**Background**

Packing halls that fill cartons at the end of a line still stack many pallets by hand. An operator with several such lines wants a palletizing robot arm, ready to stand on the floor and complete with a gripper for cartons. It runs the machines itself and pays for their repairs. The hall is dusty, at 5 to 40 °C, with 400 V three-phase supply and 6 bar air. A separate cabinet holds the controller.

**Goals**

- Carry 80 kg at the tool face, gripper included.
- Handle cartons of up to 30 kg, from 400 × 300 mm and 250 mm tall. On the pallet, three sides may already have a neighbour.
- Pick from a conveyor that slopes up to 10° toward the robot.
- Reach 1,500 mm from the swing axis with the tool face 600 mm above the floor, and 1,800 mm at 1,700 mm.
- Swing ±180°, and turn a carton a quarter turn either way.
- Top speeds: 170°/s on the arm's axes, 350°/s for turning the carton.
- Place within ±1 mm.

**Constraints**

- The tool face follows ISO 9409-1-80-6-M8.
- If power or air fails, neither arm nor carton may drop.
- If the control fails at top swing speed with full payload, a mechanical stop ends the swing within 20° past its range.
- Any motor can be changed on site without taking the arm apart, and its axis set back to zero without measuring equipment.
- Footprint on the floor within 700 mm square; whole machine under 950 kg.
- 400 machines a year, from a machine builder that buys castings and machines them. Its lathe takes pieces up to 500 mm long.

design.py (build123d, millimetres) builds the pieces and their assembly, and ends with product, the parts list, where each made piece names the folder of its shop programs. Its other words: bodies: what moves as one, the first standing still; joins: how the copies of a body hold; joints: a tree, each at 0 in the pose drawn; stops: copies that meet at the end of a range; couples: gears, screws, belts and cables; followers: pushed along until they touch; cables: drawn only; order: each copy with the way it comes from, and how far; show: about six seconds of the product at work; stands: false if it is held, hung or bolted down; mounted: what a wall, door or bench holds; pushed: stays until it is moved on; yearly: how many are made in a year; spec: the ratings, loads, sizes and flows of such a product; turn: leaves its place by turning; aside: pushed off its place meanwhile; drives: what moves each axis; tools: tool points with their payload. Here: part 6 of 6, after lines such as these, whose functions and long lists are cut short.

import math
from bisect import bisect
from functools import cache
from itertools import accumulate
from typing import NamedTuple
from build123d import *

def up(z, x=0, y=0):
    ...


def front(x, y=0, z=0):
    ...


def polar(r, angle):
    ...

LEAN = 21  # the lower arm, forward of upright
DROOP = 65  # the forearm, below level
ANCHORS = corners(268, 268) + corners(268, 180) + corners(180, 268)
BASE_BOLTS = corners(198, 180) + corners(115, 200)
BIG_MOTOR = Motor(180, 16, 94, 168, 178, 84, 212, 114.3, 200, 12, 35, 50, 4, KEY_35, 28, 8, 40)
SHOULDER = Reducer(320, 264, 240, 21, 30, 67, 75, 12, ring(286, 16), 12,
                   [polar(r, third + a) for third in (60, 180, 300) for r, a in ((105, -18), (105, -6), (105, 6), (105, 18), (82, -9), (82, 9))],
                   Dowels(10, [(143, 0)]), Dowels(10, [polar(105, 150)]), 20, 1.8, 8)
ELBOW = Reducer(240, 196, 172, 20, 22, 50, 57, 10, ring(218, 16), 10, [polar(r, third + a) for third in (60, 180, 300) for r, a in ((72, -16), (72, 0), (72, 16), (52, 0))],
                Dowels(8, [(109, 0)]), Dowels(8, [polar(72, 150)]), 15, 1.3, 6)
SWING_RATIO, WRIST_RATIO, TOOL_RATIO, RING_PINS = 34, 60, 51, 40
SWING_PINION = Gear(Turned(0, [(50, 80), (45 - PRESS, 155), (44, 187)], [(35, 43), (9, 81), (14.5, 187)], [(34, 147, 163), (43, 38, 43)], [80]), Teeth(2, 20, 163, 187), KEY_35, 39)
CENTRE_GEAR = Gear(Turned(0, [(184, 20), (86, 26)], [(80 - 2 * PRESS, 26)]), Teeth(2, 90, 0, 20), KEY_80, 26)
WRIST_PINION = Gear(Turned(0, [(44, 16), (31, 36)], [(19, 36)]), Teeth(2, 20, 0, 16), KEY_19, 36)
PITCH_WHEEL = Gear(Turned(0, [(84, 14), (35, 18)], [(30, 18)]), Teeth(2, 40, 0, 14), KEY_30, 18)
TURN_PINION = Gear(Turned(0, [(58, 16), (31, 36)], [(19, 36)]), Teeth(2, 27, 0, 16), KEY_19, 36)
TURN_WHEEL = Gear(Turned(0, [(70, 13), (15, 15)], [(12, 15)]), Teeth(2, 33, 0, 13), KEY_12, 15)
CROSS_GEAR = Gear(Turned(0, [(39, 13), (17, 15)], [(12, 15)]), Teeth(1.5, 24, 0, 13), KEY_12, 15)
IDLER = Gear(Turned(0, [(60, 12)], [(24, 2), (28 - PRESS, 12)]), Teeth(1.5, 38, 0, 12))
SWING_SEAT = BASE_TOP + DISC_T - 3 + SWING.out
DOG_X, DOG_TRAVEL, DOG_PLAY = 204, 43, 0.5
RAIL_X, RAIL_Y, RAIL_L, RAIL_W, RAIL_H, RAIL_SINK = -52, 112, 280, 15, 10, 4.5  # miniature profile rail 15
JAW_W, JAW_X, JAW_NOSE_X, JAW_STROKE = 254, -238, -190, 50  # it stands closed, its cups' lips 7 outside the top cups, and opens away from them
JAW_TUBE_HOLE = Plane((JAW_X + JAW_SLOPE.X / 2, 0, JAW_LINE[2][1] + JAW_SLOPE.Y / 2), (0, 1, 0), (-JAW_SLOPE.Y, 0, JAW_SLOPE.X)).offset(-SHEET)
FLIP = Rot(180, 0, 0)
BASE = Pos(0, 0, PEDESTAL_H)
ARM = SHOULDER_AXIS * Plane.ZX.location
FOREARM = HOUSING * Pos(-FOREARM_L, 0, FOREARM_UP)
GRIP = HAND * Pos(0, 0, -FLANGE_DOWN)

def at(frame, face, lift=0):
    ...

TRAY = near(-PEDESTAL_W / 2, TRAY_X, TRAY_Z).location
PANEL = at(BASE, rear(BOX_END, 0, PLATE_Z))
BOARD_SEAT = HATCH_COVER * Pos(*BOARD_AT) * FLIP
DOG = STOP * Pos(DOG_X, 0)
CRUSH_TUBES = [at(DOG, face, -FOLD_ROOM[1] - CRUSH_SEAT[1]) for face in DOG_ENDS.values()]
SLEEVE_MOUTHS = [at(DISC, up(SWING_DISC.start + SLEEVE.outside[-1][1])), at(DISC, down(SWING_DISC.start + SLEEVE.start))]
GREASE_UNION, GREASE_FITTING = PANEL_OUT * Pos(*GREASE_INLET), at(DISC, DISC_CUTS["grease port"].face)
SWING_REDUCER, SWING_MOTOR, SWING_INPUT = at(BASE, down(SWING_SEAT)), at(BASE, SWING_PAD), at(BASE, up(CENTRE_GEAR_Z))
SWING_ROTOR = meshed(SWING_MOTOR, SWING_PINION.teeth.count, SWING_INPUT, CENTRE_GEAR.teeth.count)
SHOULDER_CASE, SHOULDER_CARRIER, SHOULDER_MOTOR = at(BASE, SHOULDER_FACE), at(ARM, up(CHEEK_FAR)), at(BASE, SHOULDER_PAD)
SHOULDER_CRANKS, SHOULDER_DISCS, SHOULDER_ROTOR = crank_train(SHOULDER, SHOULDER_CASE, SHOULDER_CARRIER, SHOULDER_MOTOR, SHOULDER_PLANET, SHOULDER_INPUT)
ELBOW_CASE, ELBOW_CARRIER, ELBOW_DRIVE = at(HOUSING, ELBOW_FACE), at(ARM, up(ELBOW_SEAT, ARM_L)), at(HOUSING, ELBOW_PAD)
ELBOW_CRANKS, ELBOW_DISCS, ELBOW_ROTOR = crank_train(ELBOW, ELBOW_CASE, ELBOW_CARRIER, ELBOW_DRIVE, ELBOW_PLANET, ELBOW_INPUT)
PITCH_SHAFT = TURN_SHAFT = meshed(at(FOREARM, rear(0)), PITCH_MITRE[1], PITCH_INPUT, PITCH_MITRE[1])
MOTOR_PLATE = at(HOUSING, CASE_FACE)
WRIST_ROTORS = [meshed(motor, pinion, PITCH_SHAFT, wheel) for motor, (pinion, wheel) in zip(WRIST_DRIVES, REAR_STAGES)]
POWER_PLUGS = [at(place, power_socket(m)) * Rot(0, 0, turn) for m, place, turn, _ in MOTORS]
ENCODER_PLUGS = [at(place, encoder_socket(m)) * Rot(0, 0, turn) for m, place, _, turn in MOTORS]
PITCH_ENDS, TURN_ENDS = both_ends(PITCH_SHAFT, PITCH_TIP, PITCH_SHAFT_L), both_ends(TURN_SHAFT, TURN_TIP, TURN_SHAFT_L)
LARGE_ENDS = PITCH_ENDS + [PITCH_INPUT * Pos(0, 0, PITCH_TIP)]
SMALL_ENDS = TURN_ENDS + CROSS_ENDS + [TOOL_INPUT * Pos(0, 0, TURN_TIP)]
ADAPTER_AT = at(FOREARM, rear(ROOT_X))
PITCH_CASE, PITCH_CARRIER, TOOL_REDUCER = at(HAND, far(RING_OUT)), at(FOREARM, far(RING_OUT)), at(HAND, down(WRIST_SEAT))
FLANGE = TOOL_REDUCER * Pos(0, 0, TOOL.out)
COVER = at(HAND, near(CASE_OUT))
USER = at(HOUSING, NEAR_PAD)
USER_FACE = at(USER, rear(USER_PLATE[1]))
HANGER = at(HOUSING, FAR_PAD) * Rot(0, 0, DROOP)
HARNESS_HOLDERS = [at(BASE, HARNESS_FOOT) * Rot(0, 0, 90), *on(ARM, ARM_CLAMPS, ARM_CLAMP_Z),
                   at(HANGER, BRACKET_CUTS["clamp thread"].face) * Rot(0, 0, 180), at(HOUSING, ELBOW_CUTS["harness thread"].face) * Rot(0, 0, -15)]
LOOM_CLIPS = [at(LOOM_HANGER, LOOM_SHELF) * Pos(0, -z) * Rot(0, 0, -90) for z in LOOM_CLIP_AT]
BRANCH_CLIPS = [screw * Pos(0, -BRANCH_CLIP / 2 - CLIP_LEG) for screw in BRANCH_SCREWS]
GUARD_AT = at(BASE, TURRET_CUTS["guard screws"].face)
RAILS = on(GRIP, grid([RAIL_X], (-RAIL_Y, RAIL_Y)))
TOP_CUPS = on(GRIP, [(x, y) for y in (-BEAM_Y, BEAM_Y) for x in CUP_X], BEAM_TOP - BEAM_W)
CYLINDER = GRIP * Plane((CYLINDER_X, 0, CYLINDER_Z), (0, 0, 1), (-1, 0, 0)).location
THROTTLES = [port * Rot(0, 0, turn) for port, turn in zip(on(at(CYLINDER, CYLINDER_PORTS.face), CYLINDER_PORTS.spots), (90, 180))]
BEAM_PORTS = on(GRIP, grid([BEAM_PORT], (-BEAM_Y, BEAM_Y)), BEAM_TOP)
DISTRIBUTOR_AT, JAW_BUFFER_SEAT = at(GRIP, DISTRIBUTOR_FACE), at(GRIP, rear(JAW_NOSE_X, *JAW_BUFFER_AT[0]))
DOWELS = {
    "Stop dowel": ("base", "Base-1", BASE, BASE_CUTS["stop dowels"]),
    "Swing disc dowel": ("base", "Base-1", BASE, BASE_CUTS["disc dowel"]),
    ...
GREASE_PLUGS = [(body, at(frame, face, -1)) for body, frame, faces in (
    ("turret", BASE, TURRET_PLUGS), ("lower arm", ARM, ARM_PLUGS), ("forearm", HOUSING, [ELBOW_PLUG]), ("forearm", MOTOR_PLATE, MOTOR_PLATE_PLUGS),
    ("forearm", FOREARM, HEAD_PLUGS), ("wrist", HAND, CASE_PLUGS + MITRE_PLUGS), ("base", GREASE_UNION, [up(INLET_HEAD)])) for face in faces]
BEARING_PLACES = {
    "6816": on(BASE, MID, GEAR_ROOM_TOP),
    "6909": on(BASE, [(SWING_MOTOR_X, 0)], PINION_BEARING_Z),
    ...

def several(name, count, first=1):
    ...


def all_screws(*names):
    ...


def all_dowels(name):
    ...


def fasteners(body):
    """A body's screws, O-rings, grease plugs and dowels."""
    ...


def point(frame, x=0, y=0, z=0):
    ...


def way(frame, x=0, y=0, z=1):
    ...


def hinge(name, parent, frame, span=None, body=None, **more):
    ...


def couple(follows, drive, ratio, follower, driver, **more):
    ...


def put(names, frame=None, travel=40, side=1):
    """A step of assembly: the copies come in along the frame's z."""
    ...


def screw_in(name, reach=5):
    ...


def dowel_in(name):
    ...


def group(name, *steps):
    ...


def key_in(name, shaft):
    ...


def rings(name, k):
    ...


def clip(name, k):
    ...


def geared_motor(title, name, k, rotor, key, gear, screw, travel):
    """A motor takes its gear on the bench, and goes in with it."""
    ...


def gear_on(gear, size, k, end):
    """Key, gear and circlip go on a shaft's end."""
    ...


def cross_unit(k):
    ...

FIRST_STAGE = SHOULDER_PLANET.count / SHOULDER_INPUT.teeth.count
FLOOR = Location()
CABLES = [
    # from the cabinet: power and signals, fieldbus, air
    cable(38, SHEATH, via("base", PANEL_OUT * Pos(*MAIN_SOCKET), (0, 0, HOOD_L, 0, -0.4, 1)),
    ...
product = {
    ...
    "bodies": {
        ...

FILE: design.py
        "tool": ["Tool flange-1", "Tool reducer carrier-1", "Gripper plate-1", "Tool dowel-1", *several("Gripper post", 4), *several("Cross bar", 2), *several("Vacuum beam", 2), *several("Beam cap", 4),
                 *several("Beam fitting", 2), *several("Top cup fitting", 6), *several("Top cup", 6), "Ejector-1", "Valve block-1", "Cylinder foot-1", "Cylinder body-1", *several("Flow control", 2), "Cylinder nut-1",
                 *several("Rail", 2), "Holder post-1", "Conduit holder-4", *several("Lead grommet", 2), *fasteners("tool")],
        "jaw": ["Jaw face-1", *several("Jaw cheek", 2), *several("Jaw arm", 2), *several("Carriage", 4), "Cylinder rod-1", *several("Rod nut", 2),
                *several("Side cup fitting", 4), *several("Side cup", 4), *several("Cup nut", 4), "Tube grommet-1", "Distributor-1", "Jaw buffer-1", *fasteners("jaw")],
    },
    "joins": [
        # MAG fillet welds on the pedestal; TIG on the jaw, and on the shafts, whose beads stay within the tube's diameter; the pitch stubs are preheated
        *[[wall, other, "weld"] for walls in [["Pedestal front wall-1", *several("Pedestal wall", 3)]] for k, wall in enumerate(walls) for other in ("Pedestal foot-1", "Pedestal top-1", walls[k - 1])],
        *[[f"{shaft} stub-{k}", f"{shaft} tube-1", "weld"] for shaft in ("Pitch", "Turn") for k in (1, 2)],
        *[[cheek, "Jaw face-1", "weld"] for cheek in several("Jaw cheek", 2)],
        *[[crush, "Swing dog-1", "glue"] for crush in several("Crush tube", 2)],  # a retaining compound of low strength
        *[[a, b, "press"] for a, b in [
            ("Base dowel-1", "Pedestal top-1"), ("Base dowel-2", "Pedestal top-1"), ("Motor plate dowel-1", "Elbow housing-1"), ("Motor plate dowel-2", "Elbow housing-1"), ("Tool dowel-1", "Gripper plate-1"),
            *[(copy, row[1]) for name, row in DOWELS.items() for copy in all_dowels(name)],
            ("Centre gear-1", "Swing reducer input-1"), ("Centre bearing inner-1", "Swing reducer input-1"), ("Pinion bearing outer-1", "Turret-1"),
            ("Idler stud-1", "Wrist body-1"), ("Cross bearing inner-5", "Idler stud-1"), ("Cross bearing outer-5", "Idler gear-1"),
            ("Trunnion bearing outer-1", "Forearm-1"), ("Pitch bearing outer-1", "Forearm-1"),
            *[(f"{shaft} bearing inner-{k}", f"{shaft} stub-{k}") for shaft in ("Pitch", "Turn") for k in (1, 2)],
            *[(f"Cross bearing inner-{k}", f"Cross shaft-{(k + 1) // 2}") for k in (1, 2, 3, 4)],
            # the seals' rubber rims and the ribs of caps and bush are a few tenths larger than drawn
            ("Sleeve seal-1", "Turret-1"), ("Motor seal-1", "Turret-1"), ("Motor seal-2", "Turret-1"), ("Elbow seal-1", "Elbow housing-1"), ("End cap-1", "Forearm-1"),
            ("Shaft seal-1", "Forearm-1"), ("Shaft seal-2", "Elbow housing-1"), ("Trunnion seal-1", "Forearm-1"), ("Sleeve bush-1", "Cable sleeve-1"), ("Sleeve bush-2", "Cable sleeve-1"),
            ("Tray cap-1", "Wire tray-1"), ("Tray cap-2", "Wire tray-1"), *[(f"Beam cap-{k}", f"Vacuum beam-{(k + 1) // 2}") for k in (1, 2, 3, 4)],
            ("Main hood-1", "Main socket-1"), *[(plug, "Junction box-1") for plug in several("Junction plug", 3)],
            *zip(several("Power plug", 3) + several("Wrist power plug", 2), ("Swing brake-1", "Shoulder brake-1", "Elbow brake-1", "Wrist brake-1", "Wrist brake-2")),
            *zip(several("Signal plug", 5), ("Swing encoder-1", "Shoulder encoder-1", "Elbow encoder-1", "Wrist encoder-1", "Wrist encoder-2"))]],
    ],
    "joints": [
        hinge("swing", "base", at(BASE, up(SWING_SEAT)), [-180, 180], "turret"),
        hinge("shoulder", "turret", SHOULDER_CASE * FLIP, [-90 - LEAN, 135 - LEAN], "lower arm"),
        # the controller's limits are on the forearm's slope, 35 above level to 160 below; this range is what they take against the lower arm, short of folding onto it
        hinge("elbow", "lower arm", ELBOW_CASE, [-80 + DROOP - LEAN, 35 + 135 + DROOP - LEAN], "forearm"),
        # the controller keeps the flange within 15 degrees of plumb; this range is what that takes against the forearm, up to the wrist's own limit of 125 from straight
        hinge("pitch", "forearm", PITCH_CASE * FLIP, [DROOP - 160 - 15, DROOP + 35], "wrist"),
        # the flange's own range; while this gripper's conduit and tubes are on, the controller's soft limits are set to a quarter turn each way
        hinge("turn", "wrist", TOOL_REDUCER, [-360, 360], "tool"),
        {"name": "jaw", "type": "slide", "on": "tool", "moves": "jaw", "at": point(RAILS[0], z=RAIL_H), "axis": way(GRIP, 1, 0, 0), "range": [-JAW_STROKE, 0]},
        {"name": "swing dog", "type": "slide", "on": "base", "moves": "swing dog", "at": point(DOG), "axis": way(DOG, 0, 1, 0), "range": [-DOG_TRAVEL, DOG_TRAVEL]},
        hinge("centre gear", "turret", BEARING_PLACES["6816"][0]),
        hinge("swing rotor", "turret", SWING_ROTOR),
        hinge("shoulder rotor", "turret", SHOULDER_MOTOR),
        *[hinge(f"shoulder crank {k + 1}", "lower arm", place * FLIP) for k, place in enumerate(SHOULDER_CRANKS)],
        hinge("elbow rotor", "forearm", ELBOW_DRIVE),
        *[hinge(f"elbow crank {k + 1}", "lower arm", place * FLIP) for k, place in enumerate(ELBOW_CRANKS)],
        *[hinge(f"{joint} disc {k}", f"{joint} crank 1", crank * Pos(side * r.throw, 0, (k - 0.5) * r.disc) * FLIP)
          for joint, r, crank in (("shoulder", SHOULDER, SHOULDER_CRANKS[0]), ("elbow", ELBOW, ELBOW_CRANKS[0])) for k, side in ((1, 1), (2, -1))],
        hinge("pitch rotor", "forearm", WRIST_ROTORS[0]),
        hinge("turn rotor", "forearm", WRIST_ROTORS[1]),
        hinge("pitch shaft", "forearm", BEARING_PLACES["16006"][0]),
        hinge("turn shaft", "forearm", BEARING_PLACES["6801"][0]),
        hinge("pitch input", "wrist", PITCH_CARRIER),
        hinge("upper cross shaft", "wrist", BEARING_PLACES["6001"][0]),
        hinge("idler", "wrist", BEARING_PLACES["6001"][4]),
        hinge("lower cross shaft", "wrist", BEARING_PLACES["6001"][2]),
        hinge("tool input", "wrist", TOOL_REDUCER),
    ],
    "couples": [
        couple("centre gear", "swing", SWING_RATIO, "Swing reducer input-1", "Swing reducer carrier-1", unit=True),
        couple("swing rotor", "centre gear", -CENTRE_GEAR.teeth.count / SWING_PINION.teeth.count, "Swing pinion-1", "Centre gear-1"),
        *[couple(f"shoulder crank {k}", "shoulder", -RING_PINS, f"Shoulder crank gear-{k}", "Shoulder reducer carrier-1", unit=True) for k in (1, 2, 3)],
        *[couple(f"shoulder disc {k}", "shoulder crank 1", -1, f"Shoulder cycloid disc-{k}", "Shoulder crank gear-1", unit=True) for k in (1, 2)],
        *[couple(f"elbow disc {k}", "elbow", RING_PINS, f"Elbow cycloid disc-{k}", "Elbow reducer case-1", unit=True) for k in (1, 2)],
        *[couple(f"elbow crank {k}", "elbow disc 1", -1, f"Elbow crank gear-{k}", "Elbow cycloid disc-1", unit=True) for k in (1, 2, 3)],
        # the teeth give 3.5; the turn that the crank gears make round the axis with the carrier is counted into this ratio, for 141 in all
        *[couple(f"{joint.lower()} rotor", f"{joint.lower()} crank 1", -FIRST_STAGE - 1 / RING_PINS, f"{joint} input gear-1", f"{joint} crank gear-1") for joint in ("Shoulder", "Elbow")],
        couple("pitch input", "pitch", 1 - WRIST_RATIO, "Pitch reducer input-1", "Pitch reducer carrier-1", unit=True),
        couple("pitch shaft", "pitch input", WRIST_RATIO / (1 - WRIST_RATIO), "Pitch mitre gear-1", "Pitch mitre gear-2"),  # the teeth give 1; the wrist's own turn is counted into this ratio
        couple("pitch rotor", "pitch shaft", -PITCH_WHEEL.teeth.count / WRIST_PINION.teeth.count, "Wrist pinion-1", "Pitch wheel-1"),
        couple("tool input", "turn", -TOOL_RATIO, "Tool reducer input-1", "Tool reducer carrier-1", unit=True),
        couple("lower cross shaft", "tool input", -1, "Turn mitre gear-3", "Turn mitre gear-4"),
        couple("idler", "lower cross shaft", -CROSS_GEAR.teeth.count / IDLER.teeth.count, "Idler gear-1", "Cross gear-2"),
        couple("upper cross shaft", "idler", -IDLER.teeth.count / CROSS_GEAR.teeth.count, "Cross gear-1", "Idler gear-1"),
        couple("turn shaft", "upper cross shaft", -1, "Turn mitre gear-1", "Turn mitre gear-2"),  # it follows the pitch too, one to one
        couple("turn rotor", "turn shaft", -TURN_WHEEL.teeth.count / TURN_PINION.teeth.count, "Turn pinion-1", "Turn wheel-1"),
    ],
    "followers": [{"joint": "swing dog", "between": ["Swing dog-1", "Turret-1"], "pushed": True}],
    "stops": [*[{"joint": "swing dog", "at": end, "between": [f"Crush tube-{k}", "Stop block-1"]} for k, end in ((1, -DOG_TRAVEL), (2, DOG_TRAVEL))],
              *[{"joint": "jaw", "at": end, "between": ["Cylinder rod-1", "Cylinder body-1"]} for end in (-JAW_STROKE, 0)]],
    # "rated" holds up to the motors' rated speeds; "speed" is the top speed, at which an axis coasts between speeding up and braking
    "drives": [
        {"joint": "swing", "by": ["Swing stator-1", "Swing rotor-1"], "rated": 1960, "peak": 4900, "speed": 170, "brake": True},
        {"joint": "shoulder", "by": ["Shoulder stator-1", "Shoulder rotor-1"], "rated": 3900, "peak": 9800, "speed": 170, "brake": True},
        {"joint": "elbow", "by": ["Elbow stator-1", "Elbow rotor-1"], "rated": 1600, "peak": 4000, "speed": 170, "brake": True},
        {"joint": "pitch", "by": ["Wrist stator-1", "Wrist rotor-1"], "rated": 410, "peak": 1000, "speed": 170, "brake": True},
        {"joint": "turn", "by": ["Wrist stator-2", "Wrist rotor-2"], "rated": 170, "peak": 410, "speed": 350, "brake": True, "with": "pitch"},
        # the flow controls are set to this speed, at which the jaw's 6 kg bring 0.27 J into the cylinder's air cushions
        {"joint": "jaw", "by": ["Cylinder body-1", "Cylinder rod-1"], "rated": 245, "peak": 295, "speed": 300},
    ],
    "tools": [{"on": "Tool flange-1", "at": point(GRIP), "payload_kg": 80}],
    "cables": CABLES,
    "order": [
        put("Pedestal foot-1"),
        *[put(wall, FLOOR) for wall in ("Pedestal front wall-1", *several("Pedestal wall", 3), "Pedestal top-1")],
        put(several("Floor anchor", len(ANCHORS)), FLOOR),
        put(several("Base dowel", 2), FLOOR),
        group("sleeve", put("Cable sleeve-1"), put("Sleeve O-ring-1", FLOOR, 130), *[put(f"Sleeve bush-{k + 1}", mouth, 20) for k, mouth in enumerate(SLEEVE_MOUTHS)]),
        group("swing reducer", put(["Swing reducer case-1", "Swing reducer carrier-1", "Swing reducer input-1"]), key_in("Centre gear key-1", SWING_INPUT), put("Centre gear-1", FLOOR, 80),
              put(rings("Centre", 1), FLOOR, 50), put("Swing O-ring-1", FLOOR, 100)),
        # the turret takes its reducer upside down, on the bench
        group("turret", put("Turret-1"), put("Sleeve seal-1", FLOOR, 120, -1), put(rings("Pinion", 1), SWING_MOTOR, 120), put("Motor seal-1", SWING_MOTOR), put("Motor seal-2", SHOULDER_MOTOR),
              dowel_in("Swing case dowel"), dowel_in("Shoulder case dowel"), put("@swing reducer", SWING_REDUCER, 120), screw_in("Swing flange screw"), screw_in("Swing case screw")),
        group("dog", put("Swing dog-1"), *[put(f"Crush tube-{k + 1}", place, 40) for k, place in enumerate(CRUSH_TUBES)]),
        # the carrier's screws and the sleeve go in through the open underside of the base
        group("swing unit", put("Base-1"), dowel_in("Swing disc dowel"), dowel_in("Stop dowel"), put("Swing disc-1", FLOOR), screw_in("Swing disc screw"), dowel_in("Swing carrier dowel"),
              put("@dog", FLOOR), put("Stop block-1", FLOOR, 90), screw_in("Stop block screw"),
              put("@turret", FLOOR, 80), screw_in("Swing carrier screw"), put("@sleeve", SWING_REDUCER, 180), screw_in("Sleeve screw"), put("Grease fitting-1", GREASE_FITTING)),
        put("@swing unit", FLOOR, 60),
        *[{"put": [f"{name}-{k + 1}" for k, (_, y) in enumerate(BASE_BOLTS) if y * side > 0], "path": [[0, 0, 70], [0, 120 * side, 0]]} for name in ("Base washer", "Base bolt") for side in (-1, 1)],
        group("loom bracket", put("Loom bracket-1"), *[put(clip("Loom", k + 1), place) for k, place in enumerate(LOOM_CLIPS)], screw_in("Loom clip screw")),
        put("@loom bracket", PANEL, 200), screw_in("Loom bracket screw", 140), put("Earth lug-1", PANEL, 140), screw_in("Earth screw", 140), put("Breather-1", FLOOR),
        put("Harness holder-1", FLOOR, 15), put("Clip spacer-1", FLOOR, 15), *[put(clip("Branch", k + 1), place, 20) for k, place in enumerate(BRANCH_CLIPS)], screw_in("Harness clip screw"), screw_in("Tower clip screw"),
        *geared_motor("swing motor", "Swing", 1, SWING_ROTOR, "Motor key-1", "Swing pinion-1", "Swing pinion screw-1", 220), screw_in("Swing motor screw", BIG_MOTOR.cap),
        put("Junction box-1", SHOULDER_MOTOR, 30), screw_in("Junction box screw"), put(several("Junction plug", 3), SHOULDER_MOTOR, 15), put("Lead guard-1", GUARD_AT, 15), screw_in("Guard screw"),

        group("shoulder reducer", put(["Shoulder reducer case-1", "Shoulder reducer carrier-1", *several("Shoulder crank gear", 3), *several("Shoulder cycloid disc", 2)]),
              put("Shoulder case O-ring-1", SHOULDER_MOTOR), put("Shoulder output O-ring-1", ARM)),
        put("@shoulder reducer", ARM, 220), screw_in("Shoulder case screw"),
        group("lower arm", put("Lower arm-1"), dowel_in("Shoulder carrier dowel"), dowel_in("Elbow carrier dowel"), put(several("Zero plate", 3, 2), ARM, 15, -1), screw_in("Arm plate screw")),
        put("@lower arm", ARM, 140), screw_in("Shoulder carrier screw"), put("Zero plate-1", SHOULDER_MOTOR, 15), screw_in("Turret plate screw"),
        *geared_motor("shoulder motor", "Shoulder", 1, SHOULDER_ROTOR, "Motor key-2", "Shoulder input gear-1", "Shoulder gear screw-1", 200), screw_in("Shoulder motor screw", BIG_MOTOR.cap),

        group("elbow reducer", put(["Elbow reducer case-1", "Elbow reducer carrier-1", *several("Elbow crank gear", 3), *several("Elbow cycloid disc", 2)]),
              put("Elbow case O-ring-1", ELBOW_DRIVE), put("Elbow output O-ring-1", ARM)),
        group("elbow", put("Elbow housing-1"), put("Elbow seal-1", ELBOW_DRIVE, 120), put(several("Motor plate dowel", 2), MOTOR_PLATE, 20), dowel_in("Elbow case dowel"), dowel_in("Adapter dowel"),
              put(several("Zero plate", 5, 4), ELBOW_DRIVE, 15), screw_in("Elbow plate screw"), put("@elbow reducer", ARM, 80), screw_in("Elbow case screw")),
        put("@elbow", ELBOW_DRIVE, 80), screw_in("Elbow carrier screw"),
        *geared_motor("elbow motor", "Elbow", 1, ELBOW_ROTOR, "Elbow key-1", "Elbow input gear-1", "Elbow gear screw-1", 220), screw_in("Elbow motor screw"),

        put("Forearm adapter-1", ADAPTER_AT, 40, -1), screw_in("Adapter screw"), dowel_in("Forearm dowel"),
        group("forearm", put("Forearm-1"), put(rings("Trunnion", 1), COVER, 30), put("Trunnion circlip-1", COVER, 20), put("Trunnion seal-1", COVER, 20), put("Shaft seal-1", PITCH_SHAFT, 140, -1)),
        put("@forearm", ADAPTER_AT, 40, -1),
        *[{"put": several("Forearm screw", 3 * k + 3, 3 * k + 1), "path": [[60 * v for v in way(at(FOREARM, front(0)), *move)] for move in ((0, 0, 1), (*polar(1, 45 + 90 * k), 0))]} for k in range(4)],
        group("pitch weldment", put("Pitch tube-1"), *[put(f"Pitch stub-{k + 1}", end, 30, -1) for k, end in enumerate(PITCH_ENDS)]),
        group("turn weldment", put("Turn tube-1"), *[put(f"Turn stub-{k + 1}", end, 30, -1) for k, end in enumerate(TURN_ENDS)]),
        group("drive shafts", put("@pitch weldment"), put("@turn weldment", PITCH_SHAFT, 900), put("Small wave spring-1", PITCH_SHAFT), *[put(rings("Turn", k + 1), end, 40, -1) for k, end in enumerate(TURN_ENDS)],
              put(rings("Pitch", 1), PITCH_SHAFT, 60, -1), key_in("Large key-1", PITCH_ENDS[0]), key_in("Small key-1", TURN_ENDS[0])),
        # The front bearing is pressed home by its outer ring. Whatever then goes on one end of a shaft is pressed against a dolly on the other end, so the end cap comes last
        put("@drive shafts", PITCH_SHAFT, 980, -1), put("Pitch bearing circlip-1", PITCH_SHAFT, 120, -1),
        *[put(name, PITCH_SHAFT, 120, -1) for name in ("Pitch mitre gear-1", "Large circlip-1", "Turn mitre gear-1", "Small circlip-1")],
        put("Shaft seal-2", PITCH_SHAFT, 80), put("Wave spring-1", PITCH_SHAFT, 70), put(rings("Pitch", 2), PITCH_SHAFT, 60),
        *gear_on("Pitch wheel-1", "Large", 2, PITCH_ENDS[1]), *gear_on("Turn wheel-1", "Small", 2, TURN_ENDS[1]),
        put("Motor plate-1", MOTOR_PLATE, 20), screw_in("Motor plate screw"), put("End cap-1", PITCH_SHAFT, 50, -1),
        *[step for k, pinion in ((1, "Wrist pinion-1"), (2, "Turn pinion-1")) for step in geared_motor(f"wrist motor {k}", "Wrist", k, WRIST_ROTORS[k - 1], f"Pinion key-{k}", pinion, f"Pinion screw-{k}", 90)],
        screw_in("Wrist motor screw"),

        put("Wrist body-1", TOOL_REDUCER, 180), dowel_in("Pitch carrier dowel"), dowel_in("Pitch case dowel"), dowel_in("Tool case dowel"),
        group("pitch reducer", put(["Pitch reducer case-1", "Pitch reducer carrier-1", "Pitch reducer input-1"]), *gear_on("Pitch mitre gear-2", "Large", 3, LARGE_ENDS[2]), put("Pitch O-ring-1", COVER, 80)),
        put("@pitch reducer", PITCH_CASE, 90), screw_in("Pitch carrier screw"), put("Pitch cover-1", PITCH_CASE), screw_in("Pitch case screw"),
        cross_unit(1), put("@cross unit 1", COVER, 110), cross_unit(2), put("@cross unit 2", COVER, 110), screw_in("Cartridge screw"),
        put("Idler stud-1", COVER), group("idler", put("Idler gear-1"), put(rings("Cross", 5), COVER, 20)), put("@idler", COVER), put("Small circlip-8", COVER, 15),
        put("Gear cover-1", COVER), screw_in("Gear cover screw"),
        group("tool reducer", put(["Tool reducer case-1", "Tool reducer carrier-1", "Tool reducer input-1"]), *gear_on("Turn mitre gear-4", "Small", 7, SMALL_ENDS[6]), put("Tool O-ring-1", FLOOR)),
        put("@tool reducer", FLANGE, 60), screw_in("Tool case screw"), group("tool flange", put("Tool flange-1"), dowel_in("Tool flange dowel")), put("@tool flange", FLANGE), screw_in("Tool flange screw"),
        *[put(f"Grease plug-{k + 1}", place, 15) for k, (_, place) in enumerate(GREASE_PLUGS[:-1])],  # once the rooms are filled

        group("cup frame", put(several("Cross bar", 2)), put(several("Vacuum beam", 2), FLANGE), screw_in("Beam screw"), put(several("Beam fitting", 2), GRIP),
              put(["Beam cap-1", "Beam cap-3"], CYLINDER), put(["Beam cap-2", "Beam cap-4"], CYLINDER, 40, -1), *[put([f"Top cup fitting-{k}", f"Top cup-{k}"], FLANGE) for k in range(1, 7)]),
        group("cylinder", put("Cylinder foot-1"), put(["Cylinder body-1", "Cylinder rod-1"], CYLINDER, 150, -1), put("Cylinder nut-1", CYLINDER, 110), put("Rod nut-1", CYLINDER),
              put(several("Flow control", 2), THROTTLES[0], 20)),
        group("jaw", put("Jaw face-1"), put("Jaw cheek-1", COVER), put("Jaw cheek-2", COVER, 40, -1), put("Tube grommet-1", at(GRIP, JAW_TUBE_HOLE), 15),
              put("Distributor-1", CYLINDER), screw_in("Distributor screw"), put("Jaw buffer-1", JAW_BUFFER_SEAT), screw_in("Buffer screw"),
              *[step for k in range(1, 5) for step in (put([f"Side cup fitting-{k}", f"Side cup-{k}"], CYLINDER, 30, -1), put(f"Cup nut-{k}", CYLINDER))]),

        group("gripper", put("Gripper plate-1"), put(several("Lead grommet", 2), GRIP, 20), put(["Rail-1", "Carriage-1", "Carriage-2"], GRIP), put(["Rail-2", "Carriage-3", "Carriage-4"], GRIP), put(all_screws("Rail screw")[2::3], GRIP),
              {**put([name for k, name in enumerate(all_screws("Rail screw")) if k % 3 < 2], GRIP), "aside": {name: [58, 0, 0] for name in several("Carriage", 4)}},
              put("@cylinder", FLANGE), screw_in("Foot screw"), put(["Ejector-1", "Valve block-1"], FLANGE), screw_in("Unit screw"), put(several("Gripper post", 4), FLANGE), put("@cup frame", FLANGE), screw_in("Post screw"),
              put(several("Jaw arm", 2), GRIP), screw_in("Carriage screw"), put("@jaw", CYLINDER, 120), screw_in("Jaw screw"), put("Rod nut-2", CYLINDER),
              put("Tool dowel-1", GRIP), put("Holder post-1", GRIP), put("Conduit holder-4", GRIP)),
        put("@gripper", FLANGE, 60), screw_in("Gripper screw"),

        group("battery hatch", put("Battery cover-1"), put(several("Standoff", 4), BOARD_SEAT), screw_in("Standoff screw"), put("Battery board-1", BOARD_SEAT), screw_in("Board screw"),
              put("Battery pack-1", BOARD_SEAT), screw_in("Pack screw")),
        group("connector panel", put("Connector plate-1"), put("Fieldbus elbow-1", PANEL), put("Gland nut-1", BOARD_SEAT), put([*several("Air union", 2), "Grease union-1"], PANEL), put([*several("Union nut", 2), "Union nut-5"], BOARD_SEAT),
              put("Main socket-1", PANEL), screw_in("Socket screw")),
        put("@connector panel", PANEL), screw_in("Connector plate screw"), put("@battery hatch", PANEL), screw_in("Battery cover screw"), put("Main hood-1", PANEL),
        put(f"Grease plug-{len(GREASE_PLUGS)}", PANEL, 15),  # the swing's gear room is filled last, through this inlet
        group("user panel", put("User plate-1"), put(["User socket-1", *several("Air union", 4, 3)], USER_FACE), put(["Gland nut-2", *several("Union nut", 4, 3)], USER_FACE, 30, -1)),
        put("@user panel", USER, 130), screw_in("User plate screw"),
        put("Harness bracket-1", HANGER, 20), screw_in("Bracket screw"),
        *[put(f"Harness holder-{k}", place, 15) for k, place in enumerate(HARNESS_HOLDERS[1:], 2)], put("Holder nut-1", HARNESS_HOLDERS[3], 15, -1), put(several("Conduit holder", 3), FOREARM, 15),
        *[put(plug, place, 15) for plug, place in zip(several("Power plug", 3) + several("Wrist power plug", 2) + several("Signal plug", 5), POWER_PLUGS + ENCODER_PLUGS)],
        put("Wire tray-1", TRAY), screw_in("Tray screw"), put("Tray cap-1", FLOOR, 20), put("Tray cap-2", FLOOR, 20, -1),
    ],
    "show": [
        {"move": {"jaw": -JAW_STROKE}, "seconds": 0.3},
        {"move": {"shoulder": 12, "elbow": -1, "pitch": -13}, "seconds": 0.7},
        {"move": {"jaw": 0}, "seconds": 0.3},
        {"move": {"shoulder": -8, "elbow": 22, "pitch": 30}, "seconds": 0.9},
        {"move": {"swing": -95, "shoulder": 14, "elbow": 50, "pitch": 36, "turn": 45}, "seconds": 1.5},
        {"move": {"shoulder": 52, "elbow": 34, "pitch": -18, "turn": 90}, "seconds": 1},
        {"move": {"jaw": -JAW_STROKE}, "seconds": 0.3},
        {"move": {"shoulder": 8, "elbow": 30, "pitch": 22}, "seconds": 0.8},
        {"move": {"swing": 0, "shoulder": 0, "elbow": 0, "pitch": 0, "turn": 0, "jaw": 0}, "seconds": 1.3},
    ],
    "stands": False,
    "mounted": ["Pedestal foot-1", *several("Floor anchor", len(ANCHORS))],
    "spec": {"grams": 830000, "mates": [["Tool flange-1", "PCD 80"]], "loads": [{"on": "Tool flange-1", "newtons": 785, "way": [0, 0, -1]}],
             "flows": [{"of": "air", "bar": 0.8, "in": point(cup), "out": point(port), "bore": 5} for cup, port in zip(TOP_CUPS[2::3], BEAM_PORTS)]},  # 0.8 bar of vacuum, not of pressure
}
